We sell outdoor and workshop equipment through dealers in North America. Campers, market traders and tradespeople ask us for quiet power that one person can carry, so we need a portable inverter generator that runs on petrol.

1. Output: 120 V, 60 Hz, at least 900 W without a break, clean enough for laptops and chargers. Two grounded outlets must take ordinary 15 A and 20 A household plugs (NEMA 5-15P and 5-20P).
2. Phones charge from standard USB-A plugs. Two sets can be joined to feed one larger load.
3. Overall size, with handle and everything that sticks out: at most 530 mm long, 310 mm wide and 430 mm high.
4. Dry mass at most 15 kg. It is carried in one hand, and the handle must bear 250 N.
5. Four hours at 450 W on one filling.
6. Noise and fuel use must fall when the load is light.
7. It starts by hand, with no battery. The pull through compression averages no more than 150 N.
8. It works outdoors in damp air from -10 to 40 °C.
9. Nobody at the controls may stand in the exhaust or the hot air.
10. It travels in a car with petrol in the tank and must not leak.
11. It stops by itself before low oil ruins the engine.
12. The owner changes spark plug, air filter and oil with hand tools. No such job may need more than eight screws undone.
13. Volume is 50,000 a year. This is a middle-priced product: cost counts, but not ahead of reliable starting and a long life.

We assemble small engine-driven machines. We have moulding, pressure casting, press work, machining, welding, painting and electronics lines. Outside suppliers cover forgings, powder metal, rubber, extrusions, investment castings, springs, gears, cable sets and standard engine accessories.

---

**Power, speed and engine size**

1. I design for 1,000 W, or 8.3 A at 120 V, to keep a margin over 900 W. If 20% is lost between crankshaft and outlet, the engine must give 1,250 W.
2. The electronics set the 60 Hz, so engine speed is free. A bore of 44 and a stroke of 40 sweep 60.8 cc. At 5,500 rpm that needs a mean pressure of 1,250 × 2 / (60.8 cc × 91.7 rev/s) = 4.5 bar, which is modest. At 3,600 rpm the same pressure would need 93 cc, and a heavier engine. Under light load the speed can drop toward 4,000 rpm.

**Fitting engine, fuel and hot air into a suitcase**

3. The crankshaft lies lengthwise. From starter to alternator cover the engine measures 217 mm. Laid crosswise in a case of the full 310 mm, with about 271 mm inside, it would leave 27 mm at each end for air. The hot air would also leave through a long side. Lengthwise, air enters at the front, under the controls, and leaves at the rear.
4. The tank stands in front of the engine, above the inverter. A flat tank over the engine could feed by gravity. Even spread over 230 × 400 mm it would be 35 mm deep, bring the height to about 425 mm and put petrol above the muffler. In front, the tank's floor lies some 110 mm below the carburettor, so a pump driven by crankcase pulses lifts the fuel.
5. The tank's inner section averages about 140 cm² and its inner length is 194 mm, which gives 2.6 L after the rounded ends. Two rubber cushions and a rubber sleeve round the neck hold it.
6. The case is two PP shells with 3 mm walls, split on the centre plane. Each half of the hollow handle then opens toward the split and needs no core of its own. Six M5 screws cross the plane. A floor tray with a hood would load more easily, but would leave the handle as a separate piece.

**Starting by hand**

7. Compression is about 7:1. I estimate at most 13 J for one stroke. With the rope nearly all out it pulls at a radius of 32 mm, so half a turn is 100 mm and the mean pull 130 N. I therefore leave out a compression release.
8. A magnet in the flywheel fires the plug through a coil, so no battery is needed. The flywheel's 16 blades are also the engine's fan.

**An alternator at the other end**

9. The alternator sits behind the crankcase. Sharing the flywheel's end would hang its 37 mm cup outside the same bearing and heat the engine's cooling air.
10. Twelve magnets turn round an 18-tooth stator with a 0.7 mm gap. The field alternates at 6 × 91.7 = 550 Hz, so the stator is 40 insulated sheets of 0.5 mm electrical steel. Fifteen coils feed the inverter and three the 12 V supply for USB.
11. A 120 V sine peaks at 170 V, so the rectified supply must stay above that. The inverter is potted in a finned aluminium tray against damp. On its board, 6 mm must separate the live side from the low-voltage leads.

**An engine that lasts**

12. The crankcase is die-cast A380 with a pressed-in iron liner. The crankshaft is forged C45 in two 6203 bearings. Its 20 mm pin must be hardened, because the aluminium rod runs directly on it; the model doesn't specify this yet.
13. A 24-tooth pinion drives a 48-tooth nylon cam gear. Pushrods and equal-armed rockers give the valves 4 mm of lift.
14. A dipper on the rod cap splashes the oil. A float switch grounds the ignition when the level is low.

**Keeping heat away from people and plastic**

15. A glass-filled nylon duct leads the flywheel's air round cylinder, head and muffler. A second fan cools the alternator and blows into the same duct. Foil-faced glass mat, 3 mm thick, lines the muffler's box. Foam seals the duct to the rear grille, so hot air does not return into the case.

**One knob, and what the owner reaches**

16. One knob has four positions, 40° apart: off, fuel off, run, choke. It turns the fuel valve, pulls the choke cable and presses the stop switch at off. Separate controls would let the owner stop the engine and leave the fuel on.
17. The cap's vent knob closes the vent hole with an O-ring for transport.
18. A coin opens the roof hatch over the spark plug. Five screws free the left side panel, behind which lie the air filter and the oil filler.

**Making it at 50,000 a year**

- Case, ducts, reel and knobs: injection moulding, with even walls and draft. Nylon with 30% glass goes where there is heat or load, PP elsewhere.
- Tank: blow-moulded HDPE, with large corner radii and a coarse neck thread.
- Crankcase, covers, rod, flywheel and heat sink: die-cast, with machining stock on the bearing seats and joint faces of crankcase, crankcase cover and rod.
- Head and piston: gravity-cast A356. The head's ports are cored.
- Pinion, cam lobes, rockers, pawls and hubs: pressed and sintered, so each is built from outlines along one axis.
- Brackets, control plate, rotor cup and stator sheets: press work. The muffler is drawn and welded from stainless 430.
- Bought: carburettor, ignition coil, bearings, seals, piston rings, pump, outlets, USB socket, rectifier and fasteners.

**Order of assembly**

1. Press the liner and the front bearing into the crankcase, and the rear bearing into its cover. Fit crankshaft, front seal, piston and rod.
2. Fit tappets, pushrods and the timed camshaft. Close the cover and press in the rear seal.
3. Add head, rockers and valve cover, then flywheel, coil, shroud and starter in front and the alternator behind.
4. Add carburettor, air box and muffler. Close the duct round cylinder, head and muffler and fit the mounts.
5. Set engine, potted inverter and tank into the right shell. Close the left shell and screw the two together.
6. Fit the wired front panel, rear grille, side panels, starter grip, neck sleeve and cap. Run the set, test it and drain it.

**Check against the brief**

1. Output: to be tested. The outlets are NEMA 5-20R and take both plugs. The electrical supply is estimated at 190 to 200 V under full load.
2. USB and joining: two USB-A ports and a pair of parallel sockets are fitted. Load sharing is to be tested.
3. Size: met, at 475 × 275 × 390 mm against 530 × 310 × 430 mm, with the width taken over the starter grip.
4. Mass: met, at 12.8 kg dry of the 15 kg allowed. Handle: as a 34 × 26 box with 3 mm walls over 168 mm, 250 N gives about 4 MPa. Rounded corners may double that, and PP yields near 30 MPa. The bar meets the load; the whole shell is to be tested.
5. Four hours at 450 W: to be tested. 1.8 kWh from 2.6 L (23 kWh) asks for 8% overall efficiency.
6. Light load: to be tested. At 4,000 rpm the supply falls just short of the voltage needed, so the lowest speed must be set higher or the coils wound with more turns. I estimate about 4,900 rpm at 500 W, so the fall in noise is smaller than the speed range suggests.
7. Pull: 130 N worked out, without friction. To be tested; if friction adds more than 20 N, a compression release must go in.
8. Temperature: to be tested. The heat sink is estimated at 81 °C in air of 40 °C. Damp: the inverter is potted, but the lamp board is bare and needs a coating; the set is to be tested wet.
9. Hot air and exhaust: met. Both leave at the rear.
10. Leaks in transport: to be tested.
11. Low oil: the switch is fitted; its trip level is to be tested.
12. Service: met. The plug needs no screws, but a plug wrench no more than 21 mm across outside. The filter needs six screws and the oil five.
13. Cost: not costed; parts and tooling must be priced at 50,000 a year. Reliable starting and long life: not shown yet; they need cold starts at -10 °C and an endurance run.

Trade-offs I accept: checking the oil means taking off a panel, and draining it means tipping the set. 
Still open: the stainless 304 valves cannot be hardened, so they must change to a hardenable valve steel, and tip and seat wear need a life test. Rod and cap are bored separately, so the roundness of the big end depends on their locating step. Its 0.015 mm play plus tolerance can use up the 0.02 mm radial clearance on the pin, so the two must be bored bolted together.

design.py (build123d, millimetres) builds the pieces and their assembly, and ends with product, the parts list, where each made piece names the folder of its shop programs. Its other words: bodies: what moves as one, the first standing still; joins: how the copies of a body hold; joints: a tree, each at 0 in the pose drawn; stops: copies that meet at the end of a range; loops: pins that close a linkage; couples: gears, screws, belts and cables; followers: pushed along until they touch; springs: their two ends; cables: drawn only; order: each copy with the way it comes from, and how far; show: about six seconds of the product at work; yearly: how many are made in a year; spec: the ratings, loads, sizes and flows of such a product; tolerances: datums, sizes and fits that matter, by piece. Part 1 of 4:

FILE: design.py
"""Portable inverter generator: 60 cc four-stroke engine, 1,000 W at 120 V."""

from functools import cache
from math import acos, asin, atan, atan2, cos, degrees, hypot, pi, radians, sin, sqrt, tan

from build123d import *


# ---- Case
WALL, GAP = 3, 0.4
FRONT_Y, REAR_Y, FLOOR_Z, ROOF_Z, SEAM_X = -238, 237, 19, 326, 121
BOW_R, FRONT_BOW_Z, REAR_BOW_Z, FRONT_R, REAR_R = 700, 106, 170, 62, 52
FLOOR_DRAFT = 0.6
HANDLE = [((-98, 305), (-8, 305), 54), ((-86, 327), (-20, 328), 46), ((-68, 355), (-27, 345), 34), ((-46, 377), (-19, 358), 24),
          ((-20, 388), (-4, 363), 19), ((20, 390), (22, 364), 17), ((65, 390), (65, 364), 17), ((112, 390), (108, 364), 17),
          ((155, 387), (134, 361), 20), ((190, 368), (149, 351), 29), ((216, 336), (152, 333), 47), ((220, 296), (132, 303), 76)]  # outer edge, inner edge, half width
NOSE = [(262, -216, 63), (295, -216.5, 61), (315, -211, 57), (331, -201, 50)]  # z, front, half width
NOSE_Z, NECK_Y = 329, -141.5
HANDLE_BOLTS = [(-48, 353), (175, 353)]
KEEL_BOLTS, KEEL_Z = [(y, 12.5) for y in (-219, -75, 75, 205)], 6.5
PANEL_SCREWS = [(-171, 287), (26, 297), (206, 287), (-188, 37), (206, 37)]
FEET, FOOT_D = [(111, -204), (111, 204)], 32
SILL = [(-172, 14), (-131, 37), (-12, 37), (18, 58, 7), (42, 37), (186, 37, 16), (193, 14)]
SILL_BADGE = [(-6, 33, 2), (18, 51, 2), (35, 33, 2)]
PANEL_X, RIB_X, RELIEF_X, PANEL_SEAT_X = 127, 130, 132, 123.5
CROSS = [(-260, 0), (-206, 0), (20, 130, 32), (193, 43, 22), (201, 0), (260, 0), (260, 42), (16, 262, 30), (-80, 290, 300), (-185, 316, 30),
         (-222, 280, 20), (-108, 131, 42), (-260, 20)]
RIB = [(20, 235), (214, 342), (260, 342), (260, 30), (213, 60), (229, 175, 400), (196, 297, 19), (40, 216)]
LOUVRES = [(62 + 11.5 * k + 12 * (k > 2) + 13 * (k > 2), 201 - 15.5 * k - 9.5 * (k > 2)) for k in range(6)]
POCKET, POCKET_X = (-63, 20, 121, 207), 107
ROPE, GRIP_X, GRIP_LENGTH, GRIP_DEPTH = (-19, 162), 116, 74, 27
GUIDE_SCREW, GUIDE_SEAT, PULL = (-19, 188), 99, 900
FRONT_SCREWS = [(93.5, 240.5, -205), (91.5, 32, -214.5)]  # x, z, y of the shell's tab
REAR_SCREWS = [(96, 258, 217), (96, 108, 219)]
CLIP_HALF, END_SEAT, FOOT_SEAT = 1.9, 2.5, 11
FRONT_OPENING = [(104, 10), (114, 130, 600), (107, 251.5, 6)]
REAR_OPENING = [(110, 90, 10), (108, 274, 10)]
SLOTS = [(29.6 * i - 74, 104.7 - 12.15 * k) for i in range(6) for k in range(6) if k < 5 or 0 < i < 5]
REAR_SLOTS = [(40 * i - 60, 110 + 12 * k) for i in range(4) for k in range(14)]
HATCH, HATCH_LAP, LATCH_X = (0.4, 74, 7, 77), 6, 37
MOUNTS, INVERTER_FEET, UNIT_FEET = [(96, 13), (96, 110.5)], [(92, -162), (92, -92)], [(96, -62), (96, -18)]
SLEEVED_HOLES, LAP = MOUNTS + INVERTER_FEET + UNIT_FEET, 3  # the right shell's tongue reaches so far under the left one
FLOOR_HOLES = FEET + SLEEVED_HOLES

# ---- Fuel tank
TANK = [(-74, 140, 27), (-74, 311, 27), (-192, 311, 32), (-192, 262, 27), (-155, 198, 40), (-154, 140, 27)]
TANK_HALF, TANK_WALL, TRUNNION, TANK_OUTLET = 100, 3, (-118, 225), (-64, -106)
WAIST = [(22, 314), (22, 317), (25, 321)]  # of the neck; the strainer stands on it
NECK_D, NECK_TOP, NECK_PITCH, SLEEVE_Z = 50, 368, 5, 339
CAP_Z, CAP_HEIGHT, CAP_FLUTE, VENT_R, VENT_STEM, VENT_STOP, VENT_GROOVE = 344, 29, 8, 9.5, 4.6, 31, 0.8
NECK_THREAD = [(24.5, 7.1), (26.8, 8.4), (26.8, 9.3), (24.5, 10.6)]
CAP_THREAD, CAP_RELIEF, CAP_CEILING = [(24.6, 7), (27.3, 8.55), (27.3, 10.15), (24.6, 11.7)], (54.8, 17), NECK_TOP - CAP_Z + 1.6

# ---- Controls, as x and z on the plate
PLATE_Y, PLATE_T, BOARD_T = -214, 1, 1.6
RECESS = [(101, 120, 4), (98.5, 221, 3), (75, 222, 15), (74, 241, 3)]
PLATE_SCREWS = [(-94, 126.5), (94, 126.5), (-66, 235.5), (92.5, 215)]
KNOB, KNOB_RING, ROCKER, USB, EARTH = (-64.5, 166.5), 54, (55, 211), (55, 161), (56, 137)
LAMPS, PARALLEL = [(x, 218.3) for x in (-68, -47, -29.5)], [(44.5, 188), (64, 188)]
RECEPTACLE = (1.5, 166.5)
OUTLETS = [(RECEPTACLE[0], RECEPTACLE[1] + side * 38.9 / 2) for side in (1, -1)]  # NEMA 5-20R duplex
OUTLET_SCREWS, LAMP_BOARD_SCREWS = [(RECEPTACLE[0], RECEPTACLE[1] + side * 41.7) for side in (1, -1)], [(-82, 212), (-15, 212)]
LAMP_BOARD, LAMP_BOARD_HOLES = (-87, -10, 206, 228), LAMP_BOARD_SCREWS
DETENTS = [-80, -40, 0, 40]  # off, fuel off, run, choke
DISC_Z, DISC_T, BASE_Z, KNOB_SEAT, SPINDLE, SPRING_FLOOR, VALVE_EAR_Z = -10, 2, -13, 2, 7, -22, -24
BALL_R, DETENT_D, LUG_R, LUG_D, PEG_R, STOP_R = 15, 3.8, 22, 10, 24, 28.3
EYE_R, EYE_ANGLE, WIRE, SHEATH_X, CHOKE_R = 13, 250, (-12.6, -11.5), -29, 7.5  # the choke's cable: its eye on the arm, its line, its sheath's seat, its lever
BASE_SCREWS, VALVE_SCREWS = [(x, y) for x in (-26, 26) for y in (-26, 26)], [(-22, 0), (22, 0)]

# ---- Engine, all. Its pieces lie in the frame SHAFT: x to the right, y up the cylinder, z forward along the crankshaft.
ENGINE = (22, 60, 122)
BORE, STROKE, ROD, CROWN = 44, 40, 70, 20
THROW, DECK, GASKET, HEAD_GASKET, BEAD = STROKE / 2, STROKE / 2 + ROD + CROWN, 0.5, 0.35, 0.25
CRANKPIN, WRIST_PIN, JOURNAL, TAPER, BEARING, SEAL, KEY, KEYWAY = 20, 12, 17.01, 1 / 5, (17, 40, 12), (17, 30, 6), 5, (4.5, 9.8)  # the keyways' floors, in shaft and hubs
PIN_FILLET, SHIM, END_FLOAT = 1.5, 1, 0.2  # the shim is picked from steps of 0.1 to give the crank this float
COUNTERWEIGHT, ADVANCE = 36.5, 25  # it balances the big end and 40% of the piston; degrees of spark before the top
STOCK, POURED = 0.7, 1.1  # on die castings, and on gravity castings
LINER, LINER_FOOT, LINER_LIP = 49, 42, (52, 3)
CASE, CASE_R, JOINT_Z, FACE_Z, NOSE_END = (-94, 50, -66, 62), 22, -30, 31, 41
FRONT_BEARING, CAM_FACE, GEAR_Z, REAR_BEARING = 21, 17, -21, JOINT_Z - GASKET
COVER_Z, STATOR_Z, STACK, SPIGOT_D, SPIGOT_END = -34.5, -52, 20, 38, -58
BRACKET_BOLTS, SHROUD_BOLTS = [(-70, -70), (26, -70), (-22, -70)], [(53.5, 45), (-88, 59), (-97, -42)]
STAY_BOLT, RIM_Z, DOWEL_SEAT = (-38, 65), -42, 9
CASE_BOLTS, DOWEL, DOWELS = BRACKET_BOLTS + SHROUD_BOLTS + [(53, -15), (-97.5, 12), STAY_BOLT], 6, [(-55, 65), (-46, -69)]
PRESS = 0.02  # the bearings' seats and the dowels' holes in the crankcase are this much under size
LINER_FIT, SEAT_FIT, GUIDE_FIT = 0.08, 0.08, 0.03  # interference; it outlasts the aluminium's growth when hot
LINER_BORE = BORE + LINER_FIT / 2
COIL_BOLTS, COIL_Z, COWL_BOLTS = [(-68, 22), (-68, -22)], 44, [(-68, -8), (59, 31), (45, -50)]
OIL_PLUG, OIL_TILT, OIL_SWITCH, PULSE = (-101, -16), 30, (56, -42), (CASE[0], 28)
MODULE, PINION_TEETH, CAM_TEETH, CAM_ANGLE = 1.5, 24, 48, 160
CAM_BASE, CAM_NOSE, CAM_FLANK, LIFT, LOBE_ANGLE, LOBE_WIDTH, CAMSHAFT, CAM_JOURNAL, CAM_FLAT = 8.5, 4, 30, 4, -37.5, 6, 10, 8, 4
RING_GROOVES, RING_ROOT, SKIRT = [(16, 1.3), (12.7, 1.3), (8.9, 1.6)], 39.6, 12  # height of the groove's floor above the pin, width
ROD_WIDTH, ROD_BOLT_X, CAP_BOSS, PIN_BORE, PIN_HALF, REGISTER = 15.7, 14.5, 10, 7, 17.5, {1: (17.6, 1), -1: (17.615, 0.7)}  # the rod's step and the cap's lips that it locates: half width, height
# The head stands upright in the frame HEAD, on the cylinder's axis; such engines often have it cast with the cylinder
HEAD_TOP, HEAD_STEP, HEAD_FACE, CHAMBER, PORT_Z, PORT_D, FLANGE_PITCH = 34, 12, 30, (44.4, 6.5), 17, 13, 25
VALVE_X, VALVE_Y, VALVE_D, STEM, VALVE_TIP, RETAINER_Z, GUIDE, SEAT = -6, 10.5, 17, 4, 56, 50, (8, 22, 40), (14, 18.5, 3)  # throat, outside, height
HEAD_BOLTS, COVER_BOLTS = [(x, y) for x in (-26, 26) for y in (-19, 19)], [(x, y) for x in (-68, 11.5) for y in (-21, 21)]
PIVOT_Z, POST_BOLT, PUSHROD, PUSHROD_TIP, PLUG_X, PLUG_TILT, PLUG_REACH = 58, 10.7, 5, 53, 12, 16, 12.7
FLYWHEEL_D, FLYWHEEL_HUB, FLYWHEEL_Z, PAWL_R, PAWL_Z, PAWL_T, PAWL_SWING, SHROUD_Z, STARTER_Z = 110, 26, (42, 60), 27, 60.3, 7.5, 15, 72, 108
STARTER_SCREWS, REEL_Z, RATCHET, KNOT_Z = [(59, 27), (-63, 37), (46, -46), (-46, -46)], (85, 97), (14, 18), 92
SPACER_Z, CHOKE_Z, CARB_Z = 48, 72, 88
AIRBOX, AIRBOX_Z, AIRBOX_POST, INTAKE_SLEEVE = (22, 64, 186, 272), (60, 100), (43, 218), 22  # in the frame AIR: x forward, y up, z toward the left service window
POLES, STATOR_D, MAGNETS, AIR_GAP, MAGNET_T, CUP_T, CUP_Z, HUB_BOLT_R, STATOR_BOLT_R = 18, 96, 12, 0.7, 4, 2, (-49, -84), 18, 25.5
COWL_Z, HUB_Z, HUB_D, SHEET_T, TOOTH = (-48, -105), -60, 28, 0.5, 6
SLEEVE, M6_SLEEVE = (5.3, 7, 2.5), (6.4, 8, 3)  # steel sleeves keep the bolts' load off the plastic
SHEETS = round(STACK / SHEET_T)
MUFFLER, MUFFLER_Y, MUFFLER_Z, MUFFLER_T, PIPE = (140, 76, 32), 157, 244, 1, (14, 1)
DUCT = [(91, 306, 30), (91, 198), (104, 185), (155, 185), (155, 56, 7), (178, 56, 10), (207, 92, 10), (207, 306, 25)]  # the box round muffler and alternator outlet, as y and z of the case
DUCT_HALF, DUCT_T, DUCT_MOUTH, LINING = 94.5, 2.5, (76, 108, 265), 3
DUCT_BOLTS, DUCT_LUGS = {1: (52, 62), -1: (-77, 73)}, [(95, 302, -45), (204.5, 303.5, 225), (168, 49.5, 90)]  # in the cowl's right and left wall; between the halves
SEAL_Y, SEAL_T, COLLAR_Y = 205, 10, 212
BRACKET_T, BOBBIN = 2.5, 15
VOLTS, WATTS = 120, 1000
TRAY, TRAY_Y, TRAY_Z, INVERTER_BOARD, RESIN_Z = (168, 130), -127, (80, 99, 120), (156, 118), 87.5
BOARD_SCREWS = [(x, y) for x in (-72, 72) for y in (-53, 53)]
PLUGS = {"link": (-60, 44), "output": (52.4, -51), "stepper": (-68, -28), "lamps": (-44, -52), "economy": (-30, -52), "oil": (-21.5, -52)}  # pin 1 on the inverter's board
LAMP_PLUG, RECTIFIER_TABS = (-61, 210.5), [(-9, 10), (0, 10), (9, 10), (9, -10), (-9, -10)]  # three phases, plus, minus
HOSE_BEND, HOSE_LEAD, SHEATH_BEND = 20, 29, 18  # a hose runs straight off its nipple, then bends
PITCH = {3: 0.5, 4: 0.7, 5: 0.8, 6: 1, 8: 1.25, 10: 1.5}


# ---- Sketches and features
ADD, CUT, KEEP = Mode.ADD, Mode.SUBTRACT, Mode.INTERSECT
TOP, FRONT, SIDE, UP = Plane.XY, Plane.XZ, Plane.YZ, Plane((0, 0, 0), (1, 0, 0), (0, 1, 0))
MIDDLE = [(0, 0)]


def slope(angle):
    return tan(radians(angle))


def polar(r, angle):
    return r * cos(radians(angle)), r * sin(radians(angle))


def ring_of(r, count, first=0):
    return [polar(r, first + 360 * k / count) for k in range(count)]


def both_sides(points):
    return [(side * p[0], *p[1:]) for p in points for side in (1, -1)]


def profile(*corners, grow=0):
    """A sketch through corners (x, y) or (x, y, radius), grown all round if asked."""
    if sum(a[0] * b[1] - a[1] * b[0] for a, b in zip(corners, corners[1:] + corners[:1])) < 0:
        corners = corners[::-1]
    points = [Vector(*c[:2]) for c in corners]
    sides = [(b - a).normalized() for a, b in zip(points, points[1:] + points[:1])]
    points = [p + (sides[k - 1] + sides[k]).cross(Vector(0, 0, grow)) / (1 + sides[k - 1].dot(sides[k])) for k, p in enumerate(points)]
    with BuildSketch() as s:
        Polygon(*points, align=None)
        for k, c in enumerate(corners):
            if len(c) > 2 and c[2]:
                fillet(s.vertices().sort_by_distance(points[k])[0], c[2] + (grow if sides[k - 1].cross(sides[k]).Z > 0 else -grow))
    return s.face()


def mirrored(*corners, grow=0):
    """The same, from the corners of its right half."""
    return profile(*corners, *[(-c[0], *c[1:]) for c in corners[::-1] if c[0]], grow=grow)


def mirrored_y(*corners):
    """The same, from the corners of its upper half."""
    return profile(*corners, *[(c[0], -c[1], *c[2:]) for c in corners[::-1] if c[1]])


def rect(x0, x1, y0, y1, r=0):
    return profile((x0, y0, r), (x1, y0, r), (x1, y1, r), (x0, y1, r))


def disc(d, x=0, y=0):
    return Pos(x, y) * Face(Wire.make_circle(d / 2))


def slots(length, width, at=MIDDLE, angle=0):
    with BuildSketch() as s:
        with Locations(*at):
            SlotOverall(length, width, rotation=angle)
    return s.faces()


def turned_copies(sketch, count, first=0):
    return [Rot(0, 0, first + 360 * k / count) * sketch for k in range(count)]


def prism(sketch, z0, z1, draft=0, on=TOP):
    """A sketch extruded from z0 to z1, narrowing by the draft."""
    rise = (0, 0, abs(z1 - z0))
    solid = Solid.extrude_taper(sketch, rise, draft) if draft else Solid.extrude(sketch, rise)
    return on.location * Pos(0, 0, z0) * (solid if z1 > z0 else solid.mirror(TOP))


def pad(sketch, z0, z1, draft=0, on=TOP, mode=ADD):
    add([prism(f, z0, z1, draft, on) for f in (sketch if isinstance(sketch, list) else sketch.faces())], mode=mode)


def pocket(sketch, z0, z1, draft=0, on=TOP):
    pad(sketch, z0, z1, draft, on, CUT)


def spun(*points):
    """A solid turned about z from its (r, z) outline."""
    return Solid.revolve(FRONT.location * profile(*points), 360, Axis.Z)


def boss(d, z0, z1, at=MIDDLE, draft=0, on=TOP, mode=ADD):
    """Round bosses, d across at z0, narrowing by the draft toward z1."""
    cone = spun((0, z0), (d / 2, z0), (d / 2 - abs(z1 - z0) * slope(draft), z1), (0, z1))
    add([on.location * Pos(*p[:2]) * cone for p in at], mode=mode)


def bore(d, z0, z1, at=MIDDLE, draft=0, on=TOP):
    boss(d, z0, z1, at, draft, on, CUT)


def taper(sketch, z0, z1, draft, on=TOP):
    """A pad drafted both ways from the parting at z = 0."""
    pad(sketch, 0, z0, draft, on)
    pad(sketch, 0, z1, draft, on)


def lofted(sections, on=SIDE, ruled=True):
    """A solid through (level, sketch) pairs."""
    return Solid.make_loft([(on.location * Pos(0, 0, level) * sketch).outer_wire() for level, sketch in sections], ruled)


def facing(at, way):
    return Location(Plane(at, z_dir=way))


def hole(at, along, d, depth, **more):
    return dict(at=list(at), along=list(along), d=d, depth=depth, **more)


def tapped(at, along, m, deep, pitch=None):
    lead = pitch or PITCH[m]
    return hole(at, along, round(m - lead, 1), deep + 3 * lead, tap=m, tap_depth=deep, **({"pitch": pitch} if pitch else {}))


def drill(holes):
    """Drilled holes, with the drill's point, and their threads, reamed sizes and countersinks."""
    for h in holes:
        r, depth = h.get("ream", h["d"]) / 2, h["depth"]
        mouth = [(r, 0)]
        if "tap" in h:
            mouth = [(h["tap"] / 2, 0), (h["tap"] / 2, h["tap_depth"]), (r, h["tap_depth"])]
        if "countersink" in h:
            mouth = [(h["countersink"] / 2, 0), (r, h["countersink"] / 2 - r)]
        add(facing(h["at"], h["along"]) * spun((0, 0), *mouth, (r, depth), (0, depth + r * slope(31))), mode=CUT)


def drilled(blank, holes):
    with BuildPart() as p:
        add(blank)
        drill(holes)
    return p.part


def involute(teeth, first, backlash):
    """A spur gear's outline, with a tooth on the angle first."""
    pitch_r = MODULE * teeth / 2
    base_r, root_r, tip_r = pitch_r * cos(radians(20)), pitch_r - 1.25 * MODULE, pitch_r + MODULE
    unroll = lambda r: tan(a := acos(min(base_r / r, 1))) - a
    half = lambda r: degrees((pi * MODULE / 2 - backlash) / (2 * pitch_r) + unroll(pitch_r) - unroll(r))
    with BuildSketch() as s:
        with BuildLine():
            for k in range(teeth):
                mid = first + 360 * k / teeth
                for side in (-1, 1):
                    ThreePointArc([polar(r, mid + side * half(r)) for r in (root_r, pitch_r, tip_r)])
                Line(polar(tip_r, mid - half(tip_r)), polar(tip_r, mid + half(tip_r)))
                Line(polar(root_r, mid + half(root_r)), polar(root_r, mid + 360 / teeth - half(root_r)))
        make_face()
    return s.face()


def with_flats(d, y0, y1):
    """A circle cut off at y0 and y1."""
    with BuildSketch() as s:
        Circle(d / 2)
        add(rect(-d, d, y0, y1), mode=KEEP)
    return s.face()


def helix_ridge(section, turns):
    """A thread's ridge from its (r, z) section, right-handed."""
    path = Edge.make_helix(NECK_PITCH, NECK_PITCH * turns, section[0][0], (0, 0, section[0][1]))
    return Solid.sweep(FRONT.location * profile(*section), Wire([path]), is_frenet=True)


# ---- Frames, and sizes that follow from the others
PLATE = Pos(0, PLATE_Y, 0) * FRONT.location
SELECTOR = PLATE * Pos(*KNOB)
PEG_ANGLE = degrees(acos((LUG_R ** 2 + PEG_R ** 2 - (LUG_D / 2 + 2.5) ** 2) / (2 * LUG_R * PEG_R)))  # from a lug to the peg that it touches
STOP_PEGS = [polar(PEG_R, DETENTS[0] - PEG_ANGLE), polar(PEG_R, 180 + DETENTS[-1] + PEG_ANGLE)]
STOP_SWITCH = Rot(0, 0, DETENTS[0]) * Pos(STOP_R, 0, BASE_Z)
STOP_SCREWS = [tuple((STOP_SWITCH * Pos(7.5, y)).position)[:2] for y in (-4.75, 4.75)]
LATCH = Pos(LATCH_X, (HATCH[2] + HATCH[3]) / 2, ROOF_Z - 0.03 * LATCH_X - 0.0006 * LATCH_X ** 2) * Rot(0, degrees(atan(0.03 + 0.0012 * LATCH_X)), 0)
SHAFT = Pos(*ENGINE) * FRONT.location
HEAD = Pos(*ENGINE) * Pos(0, 0, DECK + HEAD_GASKET)
CAM = polar(MODULE * (PINION_TEETH + CAM_TEETH) / 2, CAM_ANGLE)
PIVOT_X = (CAM[0] + VALVE_X) / 2
PORT = (VALVE_X, DECK + HEAD_GASKET + PORT_Z)
EXHAUST = (ENGINE[0] + PORT[0], ENGINE[2] + PORT[1])
PLUG = Pos(PLUG_X, 0, CHAMBER[1]) * Rot(0, PLUG_TILT, 0) * Pos(0, 0, PLUG_REACH)
X, Y, Z = (1, 0, 0), (0, 1, 0), (0, 0, 1)
NX, NY, NZ = (-1, 0, 0), (0, -1, 0), (0, 0, -1)
AIR = Plane((0, 0, 0), NY, NX).location
OIL_NECK = Plane((*OIL_PLUG, 0), Z, (*polar(1, 180 - OIL_TILT), 0))
PINION_END = REAR_BEARING + END_FLOAT + SHIM


# ---- Case
def crown(x):
    """How far roof and front fall away from the centre plane."""
    return 0.03 * x + 0.0006 * x * x


def floor_z(x):
    return FLOOR_Z + abs(x) * slope(FLOOR_DRAFT)


def outline(x, inset=0, lower=0, deeper=0):
    """The case's side view at x."""
    front, rear = crown(x) + inset, 0.012 * x + inset
    bottom, top = floor_z(x) + inset - deeper, ROOF_Z - front - lower
    with BuildSketch() as s:
        with BuildLine():
            a = ThreePointArc([(FRONT_Y + BOW_R - sqrt((BOW_R - front) ** 2 - (z - FRONT_BOW_Z) ** 2), z) for z in (bottom, 150, top)])
            b = ThreePointArc([(REAR_Y - BOW_R + sqrt((BOW_R - rear) ** 2 - (z - REAR_BOW_Z) ** 2), z) for z in (top, 150, bottom)])
            Line(a @ 1, b @ 0)
            Line(b @ 1, a @ 0)
        make_face()
        fillet(s.vertices().sort_by_distance(a @ 1)[0], FRONT_R - front)
        fillet(s.vertices().sort_by_distance(b @ 0)[0], REAR_R - front / 2 - inset / 2)
    return s.face()


@cache
def trunk(inset=0, start=0, deeper=0):
    """The right half of the case's body, inset from its skin."""
    return lofted([(x, outline(x, inset, 0, deeper)) for x in (start, (start + SEAM_X - inset) / 2, SEAM_X - inset)], ruled=False)


def handle(inset, start):
    wires = []
    for outer, inner, half in HANDLE:
        a, b = Vector(start, *outer), Vector(start, *inner)
        a, b = a + (b - a).normalized() * inset, b + (a - b).normalized() * inset
        poles = [a + (b - a) * s + Vector((half - inset - start) * h, 0, 0) for s, h in ((0, 0), (0.02, 0.9), (0.08, 1.15), (0.85, 1.15), (0.98, 0.9), (1, 0))]
        wires.append(Wire([Edge.make_bezier(*poles), Edge.make_line(b, a)]))
    return Solid.make_loft(wires)

def nose_plan(front, half, rear, start=0):
    with BuildSketch() as s:
        with BuildLine():
            Bezier((start, front), (0.72 * half, front + 1.5), (half, front + 16), (half, -135))
            Polyline((half, -135), (half - 1, rear), (start, rear + 2), (start, front))
        make_face()
    return s.face()


@cache
def hull(inset=0, start=0):
    """Half the body with its handle, the ridge under this, and the nose round the filler."""
    with BuildPart() as p:
        add(lofted([(z, nose_plan(front + inset * 1.1, half - inset, -72 - inset, start)) for z, front, half in NOSE], TOP, False))
        split(bisect_by=Plane((0, 0, NOSE_Z - inset), z_dir=(slope(FLOOR_DRAFT), 0, 1)), keep=Keep.BOTTOM)
        add(trunk(inset, start))
        add(handle(inset, start))
        pad(ridge(inset, start), -160, 30, on=FRONT)
    return p.part


def ridge(inset, start):
    top = ROOF_Z + 6 - inset
    return profile((start, top - 14), (26 - inset, top - 14), (9 - inset / 3, top - 0.4, 12 - inset), (start, top))


def opening(corners, gap=0):
    """The cut-out of an end panel; its top and bottom edges lean for draft."""
    return mirrored((0, corners[0][1] - 1), *corners, (0, corners[-1][1] + 1.2), grow=-gap)


def end_skin(corners, y0, y1, depth, gap=0, start=-1, out=-1):
    with BuildPart() as p:
        pad(opening(corners, gap), -y0, -y1, on=FRONT)
        add(trunk(out, start), mode=KEEP)
        add(trunk(depth, start - 1, 12), mode=CUT)
    return p.part


@cache
def bare_shell():
    inside = SEAM_X - WALL
    with BuildPart() as p:
        add(hull())
        pad(profile((-159.5, 20.9), *SILL[1:-1], (191, 20.9)), SEAM_X - 1, PANEL_X, 1, SIDE)
        add(hull(WALL, -1), mode=CUT)
        pocket(profile((-148, 23.8), (-130, 34), (-11, 34), (18, 54, 4), (41, 34), (183, 34, 8), (187, 23.8)), inside - 1, PANEL_X - WALL, 1, SIDE)
        pad(profile(*SILL_BADGE, grow=0.5), PANEL_X - WALL, PANEL_X - WALL - 2, 40, SIDE)
        pocket(profile(*SILL_BADGE), PANEL_X, PANEL_X - 1.9, 42, SIDE)
        add(end_skin(FRONT_OPENING, -260, -200, WALL + GAP), mode=CUT)
        add(end_skin(REAR_OPENING, 260, 200, WALL + GAP), mode=CUT)
        pocket([rect(-82, 196, 66, 280, 30), rect(-192, -150, 66, 255, 18)], inside - 1, SEAM_X + 1, on=SIDE)  # service windows
        pocket(mirrored((0, NECK_Y - 31.6), (31, NECK_Y - 31, 28), (31, NECK_Y + 31, 28), (0, NECK_Y + 31.6)), NOSE_Z - 8, NOSE_Z + 1)
        # Bolts across the centre plane
        for y, z in HANDLE_BOLTS:
            add(Pos(0, y, z) * SIDE.location * spun((0, 0), (9, 0), (9.7, 40), (0, 40)) & handle(WALL / 2, -1))
        bore(14.4, 44, 4, HANDLE_BOLTS, 1, SIDE)
        pad([profile((y - 10, FLOOR_Z + 1), (y - 6, KEEL_Z, 4), (y + 6, KEEL_Z, 4), (y + 10, FLOOR_Z + 1)) for y, z in KEEL_BOLTS], 0, 4, 1, SIDE)
        bore(5.6, 0, 4, HANDLE_BOLTS + KEEL_BOLTS, on=SIDE)
        # Side panel's bosses, tank socket and the tabs for the clip nuts
        boss(10.5, inside, inside - 12, PANEL_SCREWS, 1, SIDE)
        bore(3.9, SEAM_X, inside - 12, PANEL_SCREWS, 0.5, SIDE)
        boss(49, inside, 104, [TRUNNION], 1, SIDE)
        bore(44, 104, inside, [TRUNNION], 1, SIDE)
        for x, z, y in FRONT_SCREWS + REAR_SCREWS:
            pad(rect(y - 1.5, y + 1.5, max(z - 10, FLOOR_Z + 2.6), z + 10), inside + 1, x - 7, 0.55, SIDE)
            pocket(profile((x - 8, z - 4.3), (x + 4, z - 4, 3.9), (x + 4, z + 4, 3.9), (x - 8, z + 4.3)), -y - 2, -y + 2, on=FRONT)
        pad([Pos(y - 6.4 * y / abs(y), FLOOR_Z + 5.5) * rect(-1.25, 1.25, -3, 3) for x, y in FEET], inside + 1, FEET[0][0] - 6, 0.55, SIDE)  # keeps a foot's nut from turning
        bore(6.6, FLOOR_Z - 1, FLOOR_Z + 5, FEET)
        bore(M6_SLEEVE[1] + 0.1, FLOOR_Z - 1, FLOOR_Z + 5, SLEEVED_HOLES)
    return p.part


def hatch_opening(gap=0):
    x0, x1, y0, y1 = HATCH
    return profile((gap - 1, y0 + HATCH_LAP - 0.8 + gap), (x1 - 3 - gap, y0 + HATCH_LAP + gap, 4), (x1 - 3 - gap, y1 - HATCH_LAP - gap, 4), (gap - 1, y1 - HATCH_LAP + 0.8 - gap))


def seam_lap(inset, gap=0):
    """The centre plane inside the wall's outer half, along roof, nose and handle."""
    reach = rect(-260, 260, 240, 400) - [rect(HATCH[2] - gap, HATCH[3] + gap, 300, 345), *[disc(22 + 2 * gap, *at) for at in HANDLE_BOLTS]]
    return Sketch((hull(inset + gap, -1) & SIDE.location * reach).faces())


def make_right_shell():
    with BuildPart() as p:
        add(bare_shell())
        extrude(seam_lap(1.4, 0.2) & Sketch(bare_shell().faces().filter_by(SIDE).group_by(Axis.X)[0]), LAP, NX)
        pocket(hatch_opening(), ROOF_Z - 15, ROOF_Z + 10)
    return p.part


def make_left_shell():
    with BuildPart() as p:
        add(bare_shell().mirror(SIDE))
        extrude(seam_lap(1.4), LAP + 0.3, NX, mode=CUT)
    return p.part


@cache
def panel_body(inset=0):
    """A side panel's outside, or the room behind it: a dished plate with the cross and the rear rib raised on it."""
    back = SEAM_X - bool(inset)
    with BuildPart() as p:
        add(lofted([(x - inset, profile(*CROSS, grow=by)) for x, by in ((SEAM_X - 1, 8), (RELIEF_X - 1.5, -1), (RELIEF_X, -4.5))]))
        add(lofted([(x - inset, profile(*RIB, grow=by)) for x, by in ((SEAM_X - 0.5, 6), (RIB_X, -2))]))
        add(lofted([(back, outline(SEAM_X, 1.2 + inset)), (RIB_X - 1 - inset / 2, outline(SEAM_X, 2 + inset)), (RELIEF_X + 1 - inset / 2, outline(SEAM_X, 6 + inset))]), mode=KEEP)
        add(lofted([(back, outline(SEAM_X, inset)), (PANEL_X - 2.5 - inset * 0.9, outline(SEAM_X, 0.6 + inset)), (PANEL_X - inset, outline(SEAM_X, 4.5 + inset, 23))]))
    return p.part


@cache
def make_right_panel(with_pocket=True):
    with BuildPart() as p:
        add(panel_body())
        add(panel_body(WALL), mode=CUT)
        pocket(profile(*SILL, grow=GAP), SEAM_X - 1, RELIEF_X + 1, 1, SIDE)
        with BuildSketch(SIDE.offset(PANEL_X)):  # the crease behind the front edge
            SlotArc(Edge.make_three_point_arc((-192, 68), (-194, 140), (-186, 222)), 3)
        extrude(amount=-1, mode=CUT)
        pad(slots(33, 16, LOUVRES), RELIEF_X - WALL, RELIEF_X - 6, 8, SIDE)
        pocket(slots(28, 11.5, LOUVRES), RELIEF_X, RELIEF_X - 6, 12, SIDE)
        boss(16.5, PANEL_X - 2, SEAM_X, PANEL_SCREWS, 2, SIDE)
        for y, z in PANEL_SCREWS:
            add(Pos(0, y, z) * SIDE.location * spun((0, PANEL_X - 2), (8.25, PANEL_X - 2), (8.4, RELIEF_X), (0, RELIEF_X)) & panel_body(WALL / 2))
        bore(12.4, RELIEF_X + 1, PANEL_SEAT_X, PANEL_SCREWS, 3, SIDE)
        bore(5.4, SEAM_X, PANEL_SEAT_X, PANEL_SCREWS, on=SIDE)
        if with_pocket:
            add(pocket_body(WALL))
            add(pocket_body(), mode=CUT)
            boss(14.4, POCKET_X - WALL, GUIDE_SEAT - 2.5, [GUIDE_SCREW], 1, SIDE)
            bore(9.5, POCKET_X, GUIDE_SEAT, [GUIDE_SCREW], 1, SIDE)
            bore(3.9, GUIDE_SEAT - 2.5, GUIDE_SEAT, [GUIDE_SCREW], on=SIDE)
            bore(13.6, POCKET_X, POCKET_X - WALL, [ROPE], on=SIDE)
    return p.part


def make_left_panel():
    return make_right_panel(False).mirror(SIDE)


def whole_trunk(inset, deeper=0):
    return trunk(inset, 0, deeper).fuse(trunk(inset, 0, deeper).mirror(SIDE))


def end_panel(corners, y0, y1, screws, seat_d):
    """The skin of an end panel with its sunken screw seats, which bear on the clip nuts."""
    way = 1 if y0 < 0 else -1
    with BuildPart() as p:
        pad(opening(corners, GAP), -y0, -y1, on=FRONT)
        add(whole_trunk(0), mode=KEEP)
        add(whole_trunk(WALL, 12), mode=CUT)
        for x, z, y in both_sides(screws):
            seat = Plane((x, y - way * CLIP_HALF, z), z_dir=(0, -way, 0))
            add(seat.location * spun((0, 0), (seat_d / 2 + 2, 0), (seat_d / 2 + 2.5, 25), (0, 25)) & whole_trunk(WALL / 2))
            bore(seat_d + 0.8, END_SEAT + 22, END_SEAT, draft=1, on=seat)
            bore(5.6, 0, END_SEAT, on=seat)
    return p.part


def front_y(x, z):
    return FRONT_Y + BOW_R - sqrt((BOW_R - crown(abs(x))) ** 2 - (z - FRONT_BOW_Z) ** 2)


def make_front_panel():
    back = -PLATE_Y - PLATE_T - WALL
    with BuildPart() as p:
        add(end_panel(FRONT_OPENING, -260, -200, FRONT_SCREWS, 13))
        add(lofted([(240, mirrored(*RECESS, grow=3.3)), (back, mirrored(*RECESS, grow=2.6))], FRONT) & whole_trunk(WALL / 2))
        add(lofted([(240, mirrored(*RECESS, grow=0.6)), (back + WALL, mirrored(*RECESS))], FRONT), mode=CUT)
        add([prism(slots(27, 11.2, [(x, z)])[0], 2 - front_y(x, z), -5.5 - front_y(x, z), 22, FRONT) for x, z in SLOTS], mode=CUT)
        # Behind the control plate
        pocket([rect(-18, 21, 131.5, 202, 4), rect(36, 76, 128, 222, 4), rect(-76, -21, 210.5, 226, 4)], back, back + WALL, on=FRONT)
        boss(6.5, back, back - 6, PLATE_SCREWS + LAMP_BOARD_SCREWS, 1, FRONT)
        bore(2.4, back + WALL, back - 6, PLATE_SCREWS + LAMP_BOARD_SCREWS, 0.5, FRONT)
        boss(8, back, back - 6, OUTLET_SCREWS, 1, FRONT)
        bore(2.9, back - 6, back + WALL, OUTLET_SCREWS, 0.5, FRONT)
        on = Plane(SELECTOR)
        boss(KNOB_RING - 0.6, -PLATE_T, 1.5, draft=3, on=on)
        bore(KNOB_RING - 5, 1.5, -PLATE_T, draft=3, on=on)
        boss(18, -4, -7.7, draft=1, on=on)
        bore(13.4, -7.7, -PLATE_T, draft=0.5, on=on)
        boss(9, -4, BASE_Z, BASE_SCREWS, 1, on)
        bore(3.4, BASE_Z, -PLATE_T, BASE_SCREWS, 0.5, on)
    return p.part


def duct_mouth(grow):
    half, low, high = DUCT_MOUTH
    return rect(-half - grow, half + grow, low - grow, high + grow, 4 + grow)


def make_rear_grille():
    tail = (-EXHAUST[0], EXHAUST[1])
    with BuildPart() as p:
        add(end_panel(REAR_OPENING, 260, 200, REAR_SCREWS, 11))
        pocket(slots(34, 7, [(x, z) for x, z in REAR_SLOTS if abs(x - tail[0]) > 36 or abs(z - tail[1]) > 24]), -240, -220, 2, FRONT)
        bore(36, -240, -220, [tail], 2, FRONT)
        add(prism(duct_mouth(7.4), -236, -COLLAR_Y, 0.7, FRONT) - prism(duct_mouth(5.2), -COLLAR_Y, -236, 0.7, FRONT) & whole_trunk(WALL / 2))  # the duct's seal bears on this collar
    return p.part


def roof(inset):
    with BuildPart() as p:
        add(trunk(inset))
        pad(ridge(inset, 0), -160, 30, on=FRONT)
    return p.part


def make_hatch():
    with BuildPart() as p:
        pad(rect(*HATCH, 5), ROOF_Z - 16, ROOF_Z + 12, 1)
        add(roof(-2.1), mode=KEEP)
        add(roof(-0.05), mode=CUT)
    with BuildPart() as q:
        add(LATCH.inverse() * p.part)
        boss(27, 1, -2.7, draft=1)
        bore(23.4, 3, 0.2, draft=1)
        bore(10.3, -2.7, 0.2)
        across = (HATCH[3] - HATCH[2]) / 2 - HATCH_LAP - GAP
        pad([rect(-12, 22, side * across - side * 2 * (side > 0), side * across - side * 2 * (side < 0)) for side in (1, -1)] + [rect(31.4, 33.4, -20, 20)], 0.5, -2.4, 1)  # locating ribs
        pad(rect(-36.7, -34.9, -20, 20), 6, 2.5, 1)
    return q.part


def make_latch_bolt():
    with BuildPart() as p:
        add(spun((0, 2.4), (10.4, 2.4), (11, 1.8), (11, 0.2), (5, 0.2), (4.95, -3.4), (0, -3.4)))
        pad(with_flats(9.9, -3.5, 3.5), -3.4, -10.8, 0.5)
        pocket(Rot(0, 0, 75) * rect(-9.5, 9.5, -1.1, 1.1), 2.4, 1, 3)
        bore(2.8, -10.8, -0.8, draft=0.5)
    return p.part


def make_latch_lever():
    with BuildPart() as p:
        pad(profile((-5, -32, 4), (5, -32, 4), (11, 0, 20), (5, 32, 4), (-5, 32, 4), (-11, 0, 20)), -3.4, -6.4, 1)
        boss(15, -6.4, -11, draft=1)
        pocket(with_flats(10.1, -3.6, 3.6), -3.4, -11, 0.5)
    return p.part


def make_foot():
    with BuildPart() as p:
        add(spun((6.5, 0), (FOOT_D / 2 - 1.5, 0, 1), (FOOT_D / 2, floor_z(FEET[0][0])), (3.1, floor_z(FEET[0][0])), (3.1, FOOT_SEAT), (6.2, FOOT_SEAT)))
    return p.part


def pocket_body(grow=0):
    y0, y1, z0, z1 = POCKET
    return prism(rect(y0 - grow, y1 + grow, z0 - grow, z1 + grow, 22 + grow), RELIEF_X, POCKET_X - WALL * (grow > 0), 6, SIDE)


def make_rope_guide():
    y0, y1, z0, z1 = POCKET
    eye = Pos(0, *ROPE) * SIDE.location
    with BuildPart() as p:
        add(pocket_body(-GAP))
        pad(rect(y0 - 3, y1 + 3, z0 - 3, z1 + 3, 25), RELIEF_X, RELIEF_X + 2.3, 20, SIDE)
        pocket(rect(y0 + 2.4, y1 - 2.4, z0 + 2.4, z1 - 2.4, 19.6), RELIEF_X + 2.3, POCKET_X + 2.5, 6, SIDE)
        pocket(profile((POCKET_X - 1, 100), (140, 100), (140, 150), (POCKET_X + 2.5, 149), (POCKET_X + 2.5, 137), (POCKET_X - 1, 137)), -40, 80, on=FRONT)
        add(eye * spun((0, 98), (6.3, 98), (6.5, POCKET_X), (9, POCKET_X), (8.6, POCKET_X + 4), (6.6, GRIP_X, 1), (0, GRIP_X)))
        add(eye * spun((0, 98), (3.5, 98), (4.3, 100), (4.45, GRIP_X - 1), (5, GRIP_X), (0, GRIP_X)), mode=CUT)
        boss(9, POCKET_X, GUIDE_SEAT, [GUIDE_SCREW], 1, SIDE)
        bore(2.8, GUIDE_SEAT, POCKET_X + 0.8, [GUIDE_SCREW], 0.5, SIDE)
    return p.part


def make_starter_grip():
    with BuildPart() as p:
        pad(slots(GRIP_LENGTH, 17, angle=90), GRIP_DEPTH - 8, 4, 2)
        pad(slots(GRIP_LENGTH, 17, angle=90), GRIP_DEPTH - 8, GRIP_DEPTH, 8)
        fillet(p.faces().sort_by(Axis.Z)[-1].edges(), 2)
        pad(mirrored((0, 4.5), (7, 5, 3), (13, 12, 8), (23, 13, 12), (31, 8, 4), (38, 10.5, 4), (39, 40), (0, 41)), -10, 10, on=SIDE, mode=KEEP)
        boss(13, 9, 0, draft=4)
        boss(8.5, 0, -7, draft=0.5)  # sits in the guide
        with BuildSketch(TOP.offset(GRIP_DEPTH)):
            Ellipse(5.4, 32)
        extrude(amount=-1.2, mode=CUT)
        floor = prism(profile((0, 8), (6, 8), (12, 14.8, 6), (23, 16, 12), (31, 11.5, 4), (38, 11.5), (38, 40), (0, 40)), -10, 10, on=SIDE)
        add([Rot(0, 0, turn) * (prism(mirrored((3, 7, 1.5), (5.3, 13, 8), (3.4, 32, 2.8)), GRIP_DEPTH, 8, 1) & floor) for turn in (0, 180)], mode=CUT)
        bore(10.4, GRIP_DEPTH, 9, draft=1)  # takes the knot
        bore(4, -7, 10, draft=0.5)
    return p.part


# ---- Fuel tank
def tank_body(inset=0):
    with BuildPart() as half:
        pad(profile(*TANK, grow=-inset), 0, TANK_HALF - inset, 1.5, SIDE)
        fillet(half.faces().sort_by(Axis.X)[-1].edges(), 24 - inset)
        add(Pos(0, *TRUNNION) * SIDE.location * spun((0, 90), (21.3, 90), (21.3, TANK_HALF - inset), (18 - inset, TANK_HALF - inset, 3 + inset), (17 - inset, 112 - inset, 5 - inset), (0, 112 - inset)))
    with BuildPart() as p:
        add([half.part, half.part.mirror(SIDE)])
        add(Pos(0, NECK_Y) * spun((0, 306 - 1.4 * inset), (30, 306 - 1.4 * inset), *[(r - inset, z + inset * (k > 0) / 3 - 0.4 * inset * (k == 0)) for k, (r, z) in enumerate(WAIST)],
                                  (NECK_D / 2 - inset, NECK_TOP), (0, NECK_TOP)))
        if not inset:
            add(Pos(0, NECK_Y, CAP_Z) * Rot(0, 0, 90) * helix_ridge(NECK_THREAD, 1.5))
    return p.part


TANK_HOLES = [hole((*TANK_OUTLET, 130), (0, 0, 1), 10, 20)]


def make_tank():
    with BuildPart() as p:
        add(tank_body())
        add(tank_body(TANK_WALL), mode=CUT)
        drill(TANK_HOLES)
    return p.part


def make_tank_cushion():
    with BuildPart() as p:
        add(spun((17.7, 103), (21.9, 103), (21.7, 118), (0, 118), (0, 112), (17, 112, 4)))
    return p.part


def sleeve_body(inset):
    with BuildPart() as half:
        add(lofted([(NOSE_Z - 0.4 - bool(inset), nose_plan(-201.5 + inset, 50 - inset, -60 + inset)), (SLEEVE_Z - inset, nose_plan(-195.5 + inset, 44 - inset, -60 + inset))], TOP))
        pad(profile((0, -87 + inset), (39 - inset, -87 + inset, 4 - inset), (39 - inset, -56), (0, -56)), SLEEVE_Z - inset - 1, 358 - inset, 0)
    return half.part


def make_neck_sleeve():
    with BuildPart() as half:
        add(sleeve_body(0))
        pad(nose_plan(-195, 43.5, -90), SLEEVE_Z, SLEEVE_Z + 6)  # spill lip
        pocket([nose_plan(-192.3, 41, -88, -1), rect(-1, 50, -108, -88)], SLEEVE_Z, SLEEVE_Z + 6)
        add(sleeve_body(WALL), mode=CUT)
        split(bisect_by=Plane((0, -88.5, 327), z_dir=(0, -28, 17)))
    with BuildPart() as p:
        add([half.part, half.part.mirror(SIDE)])
        add(Pos(0, NECK_Y) * spun((20, 323), (30.8, 323), (30.8, SLEEVE_Z), (29.5, CAP_Z - 1), (20, CAP_Z - 1)))
        bore(NECK_D - 1.2, 320, CAP_Z, [(0, NECK_Y)])
    return p.part


def cap_moulding():
    ceiling, top = CAP_CEILING, CAP_HEIGHT
    with BuildPart() as p:
        add([Rot(0, 0, 60 * k + CAP_FLUTE) * prism(mirrored((13, 0), (11.5, top - 4.5, 6)), 25, 40, on=SIDE) for k in range(6)])  # grip pads
        add(spun((0, 0), (36.5, 0), (35.9, top - 3.6, 5), (0, top - 3.6)), mode=KEEP)
        add(spun((0, 0), (35, 0), (34.4, top - 2.5, 7), (16, top), (0, top)))
        skin = spun((0, 0), (34.2, 0), (33.6, top - 3.3, 6.2), (16, top - 0.8), (0, top - 0.8))
        add([prism(disc(18, *at), top - 6, top + 1) - skin for at in ring_of(23.2, 6, CAP_FLUTE + 30)], mode=CUT)  # dimples
        add(spun((0, 0), (27.5, 0), (27.4, 4), (25.45, 5), (25.25, ceiling), (0, ceiling)), mode=CUT)
        add(spun((29.6, 0), (32.8, 0), (32.1, top - 7), (30, top - 5.5)), mode=CUT)
        boss(4, top - 0.5, top + 3, [polar(VENT_R, a) for a in (-VENT_STOP, 90 + VENT_STOP)], 2)  # the vent knob's stops
        bore(7.3, ceiling, top)
        bore(1.5, ceiling, top, [(VENT_R, 0)])
    return p.part


def make_fuel_cap():
    with BuildPart() as p:
        add(cap_moulding())
        bore(*CAP_RELIEF, CAP_CEILING - 2)
        for k in range(-2, 2):
            add(Pos(0, 0, k * NECK_PITCH) * Rot(0, 0, 90) * helix_ridge(CAP_THREAD, 1), mode=CUT)
    return p.part

def make_vent_knob():
    with BuildPart() as p:
        add(spun((0, 10.5), (9, 10.5), (9.6, 11), (12, 11), (16, 8, 2), (16.3, 0.6), (14.3, 0.6), (14, 7), (11, 8.6), (0, 8.6)))
        pad(rect(14.5, 18, -2.5, 2.5, 1), 0.6, 8, 2)  # pointer
        add(spun((0, 9), (3.8, 9), (3.5, 0), (3.45, -VENT_STEM), (0, -VENT_STEM)))
        boss(6.4, 9, 0, [(VENT_R, 0)], 1)
        bore(4.2, 0, VENT_GROOVE, [(VENT_R, 0)], 1)  # an O-ring in it shuts the vent hole
        bore(1.8, VENT_GROOVE, 8, [(VENT_R, 0)], 0.5)
        bore(2.8, -VENT_STEM, 8, draft=0.5)
    return p.part


def make_cap_gasket():
    with BuildPart() as p:
        boss(NECK_D + 0.9, 0, 2)
        bore(40, 0, 2)
    return p.part


# ---- Controls
def outlet_face(grow=0):
    return with_flats(34.2 + 2 * grow, -14.3 - grow, 14.3 + grow)


def plate_holes():
    return [disc(KNOB_RING, *KNOB), *[Pos(*at) * outlet_face(0.3) for at in OUTLETS], *[disc(8, *at) for at in LAMPS], *[disc(8.2, *at) for at in PARALLEL],
            Pos(*ROCKER) * rect(-11.1, 11.1, -6.6, 6.6, 0.5), Pos(*USB) * rect(-11.1, 11.1, -10.1, 10.1, 0.5), disc(5.3, *EARTH), *[disc(3.3, *at) for at in PLATE_SCREWS]]


def make_control_plate():
    with BuildPart() as p:
        pad(mirrored(*RECESS, grow=-0.5), -PLATE_T, 0)
        pocket(plate_holes(), -PLATE_T, 0)
    return p.part


def make_lamp_lens():
    with BuildPart() as p:
        add(spun((0, 1.6), (2.9, 1.6), (3, -4), (3.95, -4), (3.95, 0), (5, 0), (4.9, 4), (3.4, 4), (2.6, 2.8), (0, 3.6)))
    return p.part


def make_knob():
    with BuildPart() as p:
        pad(rect(-9.5, 9.5, -25, 25), 0, 20, 3)
        add(spun((0, 0), (22.5, 0), (22, 13, 8), (12, 18, 10), (0, 18)), mode=KEEP)
        add(spun((0, -0.5), (22.8, -0.5), (22.4, 6.5), (20, 8.5), (0, 8.5)))
        add(spun((7.6, -0.5), (20.6, -0.5), (20.2, 5.2), (19, 6.3), (7.8, 6.3)), mode=CUT)
        for side in (1, -1):
            pocket(Rot(0, 0, 90 * side) * rect(7.9, 18.5, -6.8, 6.8, 1), 6, 13, 3)
        boss(13, -0.5, DISC_Z + DISC_T, draft=0.5)
        add(prism(rect(-0.9, 0.9, 7, 25), 8.5, 19) - spun((0, 0), (21.7, 0), (21.2, 12.5, 7.2), (11.8, 17.2, 9.2), (0, 17.2)), mode=CUT)  # pointer
        bore(10.4, 18, KNOB_SEAT, draft=1)
        pocket(rect(-SPINDLE / 2 - 0.12, SPINDLE / 2 + 0.12, -SPINDLE / 2 - 0.12, SPINDLE / 2 + 0.12), DISC_Z + DISC_T, -0.7, 0.5)
        bore(4.4, -0.7, KNOB_SEAT)
    return p.part


def make_selector_disc():
    with BuildPart() as p:
        with BuildSketch() as s:
            Circle(21)
            add([disc(LUG_D, *at) for at in ring_of(LUG_R, 2)])
            fillet([v for v in s.vertices() if abs(hypot(v.X, v.Y) - 21) < 0.01 and abs(v.Y) > 1], 1.5)
            Rectangle(SPINDLE + 0.1, SPINDLE + 0.1, mode=CUT)
            add([disc(DETENT_D, *polar(BALL_R, 90 - a)) for a in DETENTS], mode=CUT)
        extrude(amount=DISC_T)
    return p.part


def make_choke_arm():
    """It lies under the disc, whose lug pushes it only from run to choke."""
    with BuildPart() as p:
        with BuildSketch() as s:
            Circle(9.5)
            add([Rot(0, 0, a) * slots(r + w, w, [(r / 2, 0)])[0] for r, w, a in ((PEG_R, 6, PEG_ANGLE), (EYE_R, 7, EYE_ANGLE))])
        pad(s.sketch, BASE_Z + 0.2, DISC_Z - 0.3, 1)
        boss(5, DISC_Z - 0.3, DISC_Z + DISC_T, [polar(PEG_R, PEG_ANGLE)], 1)
        bore(14, DISC_Z, BASE_Z, draft=0.5)
        bore(2.5, DISC_Z, BASE_Z, [polar(EYE_R, EYE_ANGLE)], 0.5)
    return p.part


def make_selector_base():
    with BuildPart() as p:
        pad(rect(-32, 32, -42, 32, 6), BASE_Z - WALL, BASE_Z, 1)
        boss(5.1, BASE_Z, DISC_Z + DISC_T, STOP_PEGS, 1)
        boss(13.7, BASE_Z, DISC_Z - 0.3, draft=1)  # the choke arm's pivot
        boss(4, BASE_Z, DISC_Z - 0.5, [polar(EYE_R, EYE_ANGLE - 2 * degrees(asin(5.6 / 2 / EYE_R)))], 1)  # and its rest
        pad(rect(-31.5, SHEATH_X + 1.5, WIRE[0] - 3.5, WIRE[0] + 3.5), BASE_Z, DISC_Z + 1, 1)
        pocket([rect(-33, SHEATH_X, WIRE[0] - 1.5, WIRE[0] + 1.5), rect(-33, -26, WIRE[0] - 0.8, WIRE[0] + 0.8)], DISC_Z + 1, BASE_Z, 1)
        boss(9, BASE_Z, DISC_Z - 0.5, [(0, BALL_R)], 1)
        boss(9.4, BASE_Z - WALL, SPRING_FLOOR - 2, [(0, BALL_R)], 1)
        bore(5.3, DISC_Z, SPRING_FLOOR, [(0, BALL_R)], 0.5)
        boss(9, BASE_Z - WALL, VALVE_EAR_Z, VALVE_SCREWS, 1)
        bore(3.4, VALVE_EAR_Z, BASE_Z, VALVE_SCREWS, 0.5)
        bore(10.6, BASE_Z - WALL, DISC_Z, draft=0.5)
        bore(4.6, BASE_Z - WALL, BASE_Z, BASE_SCREWS)
        boss(5.5, BASE_Z - WALL, BASE_Z - 7.5, STOP_SCREWS, 1)
        bore(1.7, BASE_Z - 7.5, BASE_Z, STOP_SCREWS)
    return p.part


def make_lamp_board():
    with BuildPart() as p:
        pad(rect(*LAMP_BOARD, 1), 0, BOARD_T)
        bore(3.2, 0, BOARD_T, LAMP_BOARD_HOLES)
    return p.part


# ---- Engine. A casting is drawn with its stock and cored holes, and the piece is cut from it.
def ears(points, d=11):
    """Bolt bosses that run into the crankcase's wall."""
    inward = lambda x, y: degrees(atan2(min(max(y, CASE[2] + CASE_R), CASE[3] - CASE_R) - y, min(max(x, CASE[0] + CASE_R), CASE[1] - CASE_R) - x))
    return [Pos(x, y) * Rot(0, 0, inward(x, y)) * profile((-d / 2, -d / 2, d / 2 - 0.1), (7, -d / 2), (7, d / 2), (-d / 2, d / 2, d / 2 - 0.1)) for x, y in points]


def case_outline(grow=0):
    return rect(CASE[0] - grow, CASE[1] + grow, CASE[2] - grow, CASE[3] + grow, CASE_R + grow)


def tunnel(grow=0):
    return rect(CAM[0] - 4.5 - grow, CAM[0] + 4.5 + grow, -15.5 - grow, 15.5 + grow, 4 + grow)


def cylinder_cores():
    """What the slide forms: the bore, the pushrods' tunnel, the leads of the head bolts and the pockets between them."""
    with BuildPart() as p:
        boss(LINER - 0.8, DECK + 1, 55, draft=1, on=UP)
        pad(tunnel(), DECK + 1, CASE[3] - 2, 1, UP)
        boss(4.8, DECK + 1, DECK - 21, HEAD_BOLTS, 1, UP)
        pad(slots(27, 5, both_sides([(29.7, 0)]), 90), DECK + 1, DECK - 22, 1, UP)
    return p.solids()


def oil_cores():
    """A lead in the slanted filler neck, which is drilled, and the hole of the oil switch."""
    x, y = OIL_SWITCH
    return [lofted([(0, disc(13.5)), (-7.5, disc(9.4, 0, 2.4))], OIL_NECK), SIDE.location * Pos(y, 0) * spun((0, x), (5.2, x), (4.7, x - 10.5), (0, x - 10.5))]
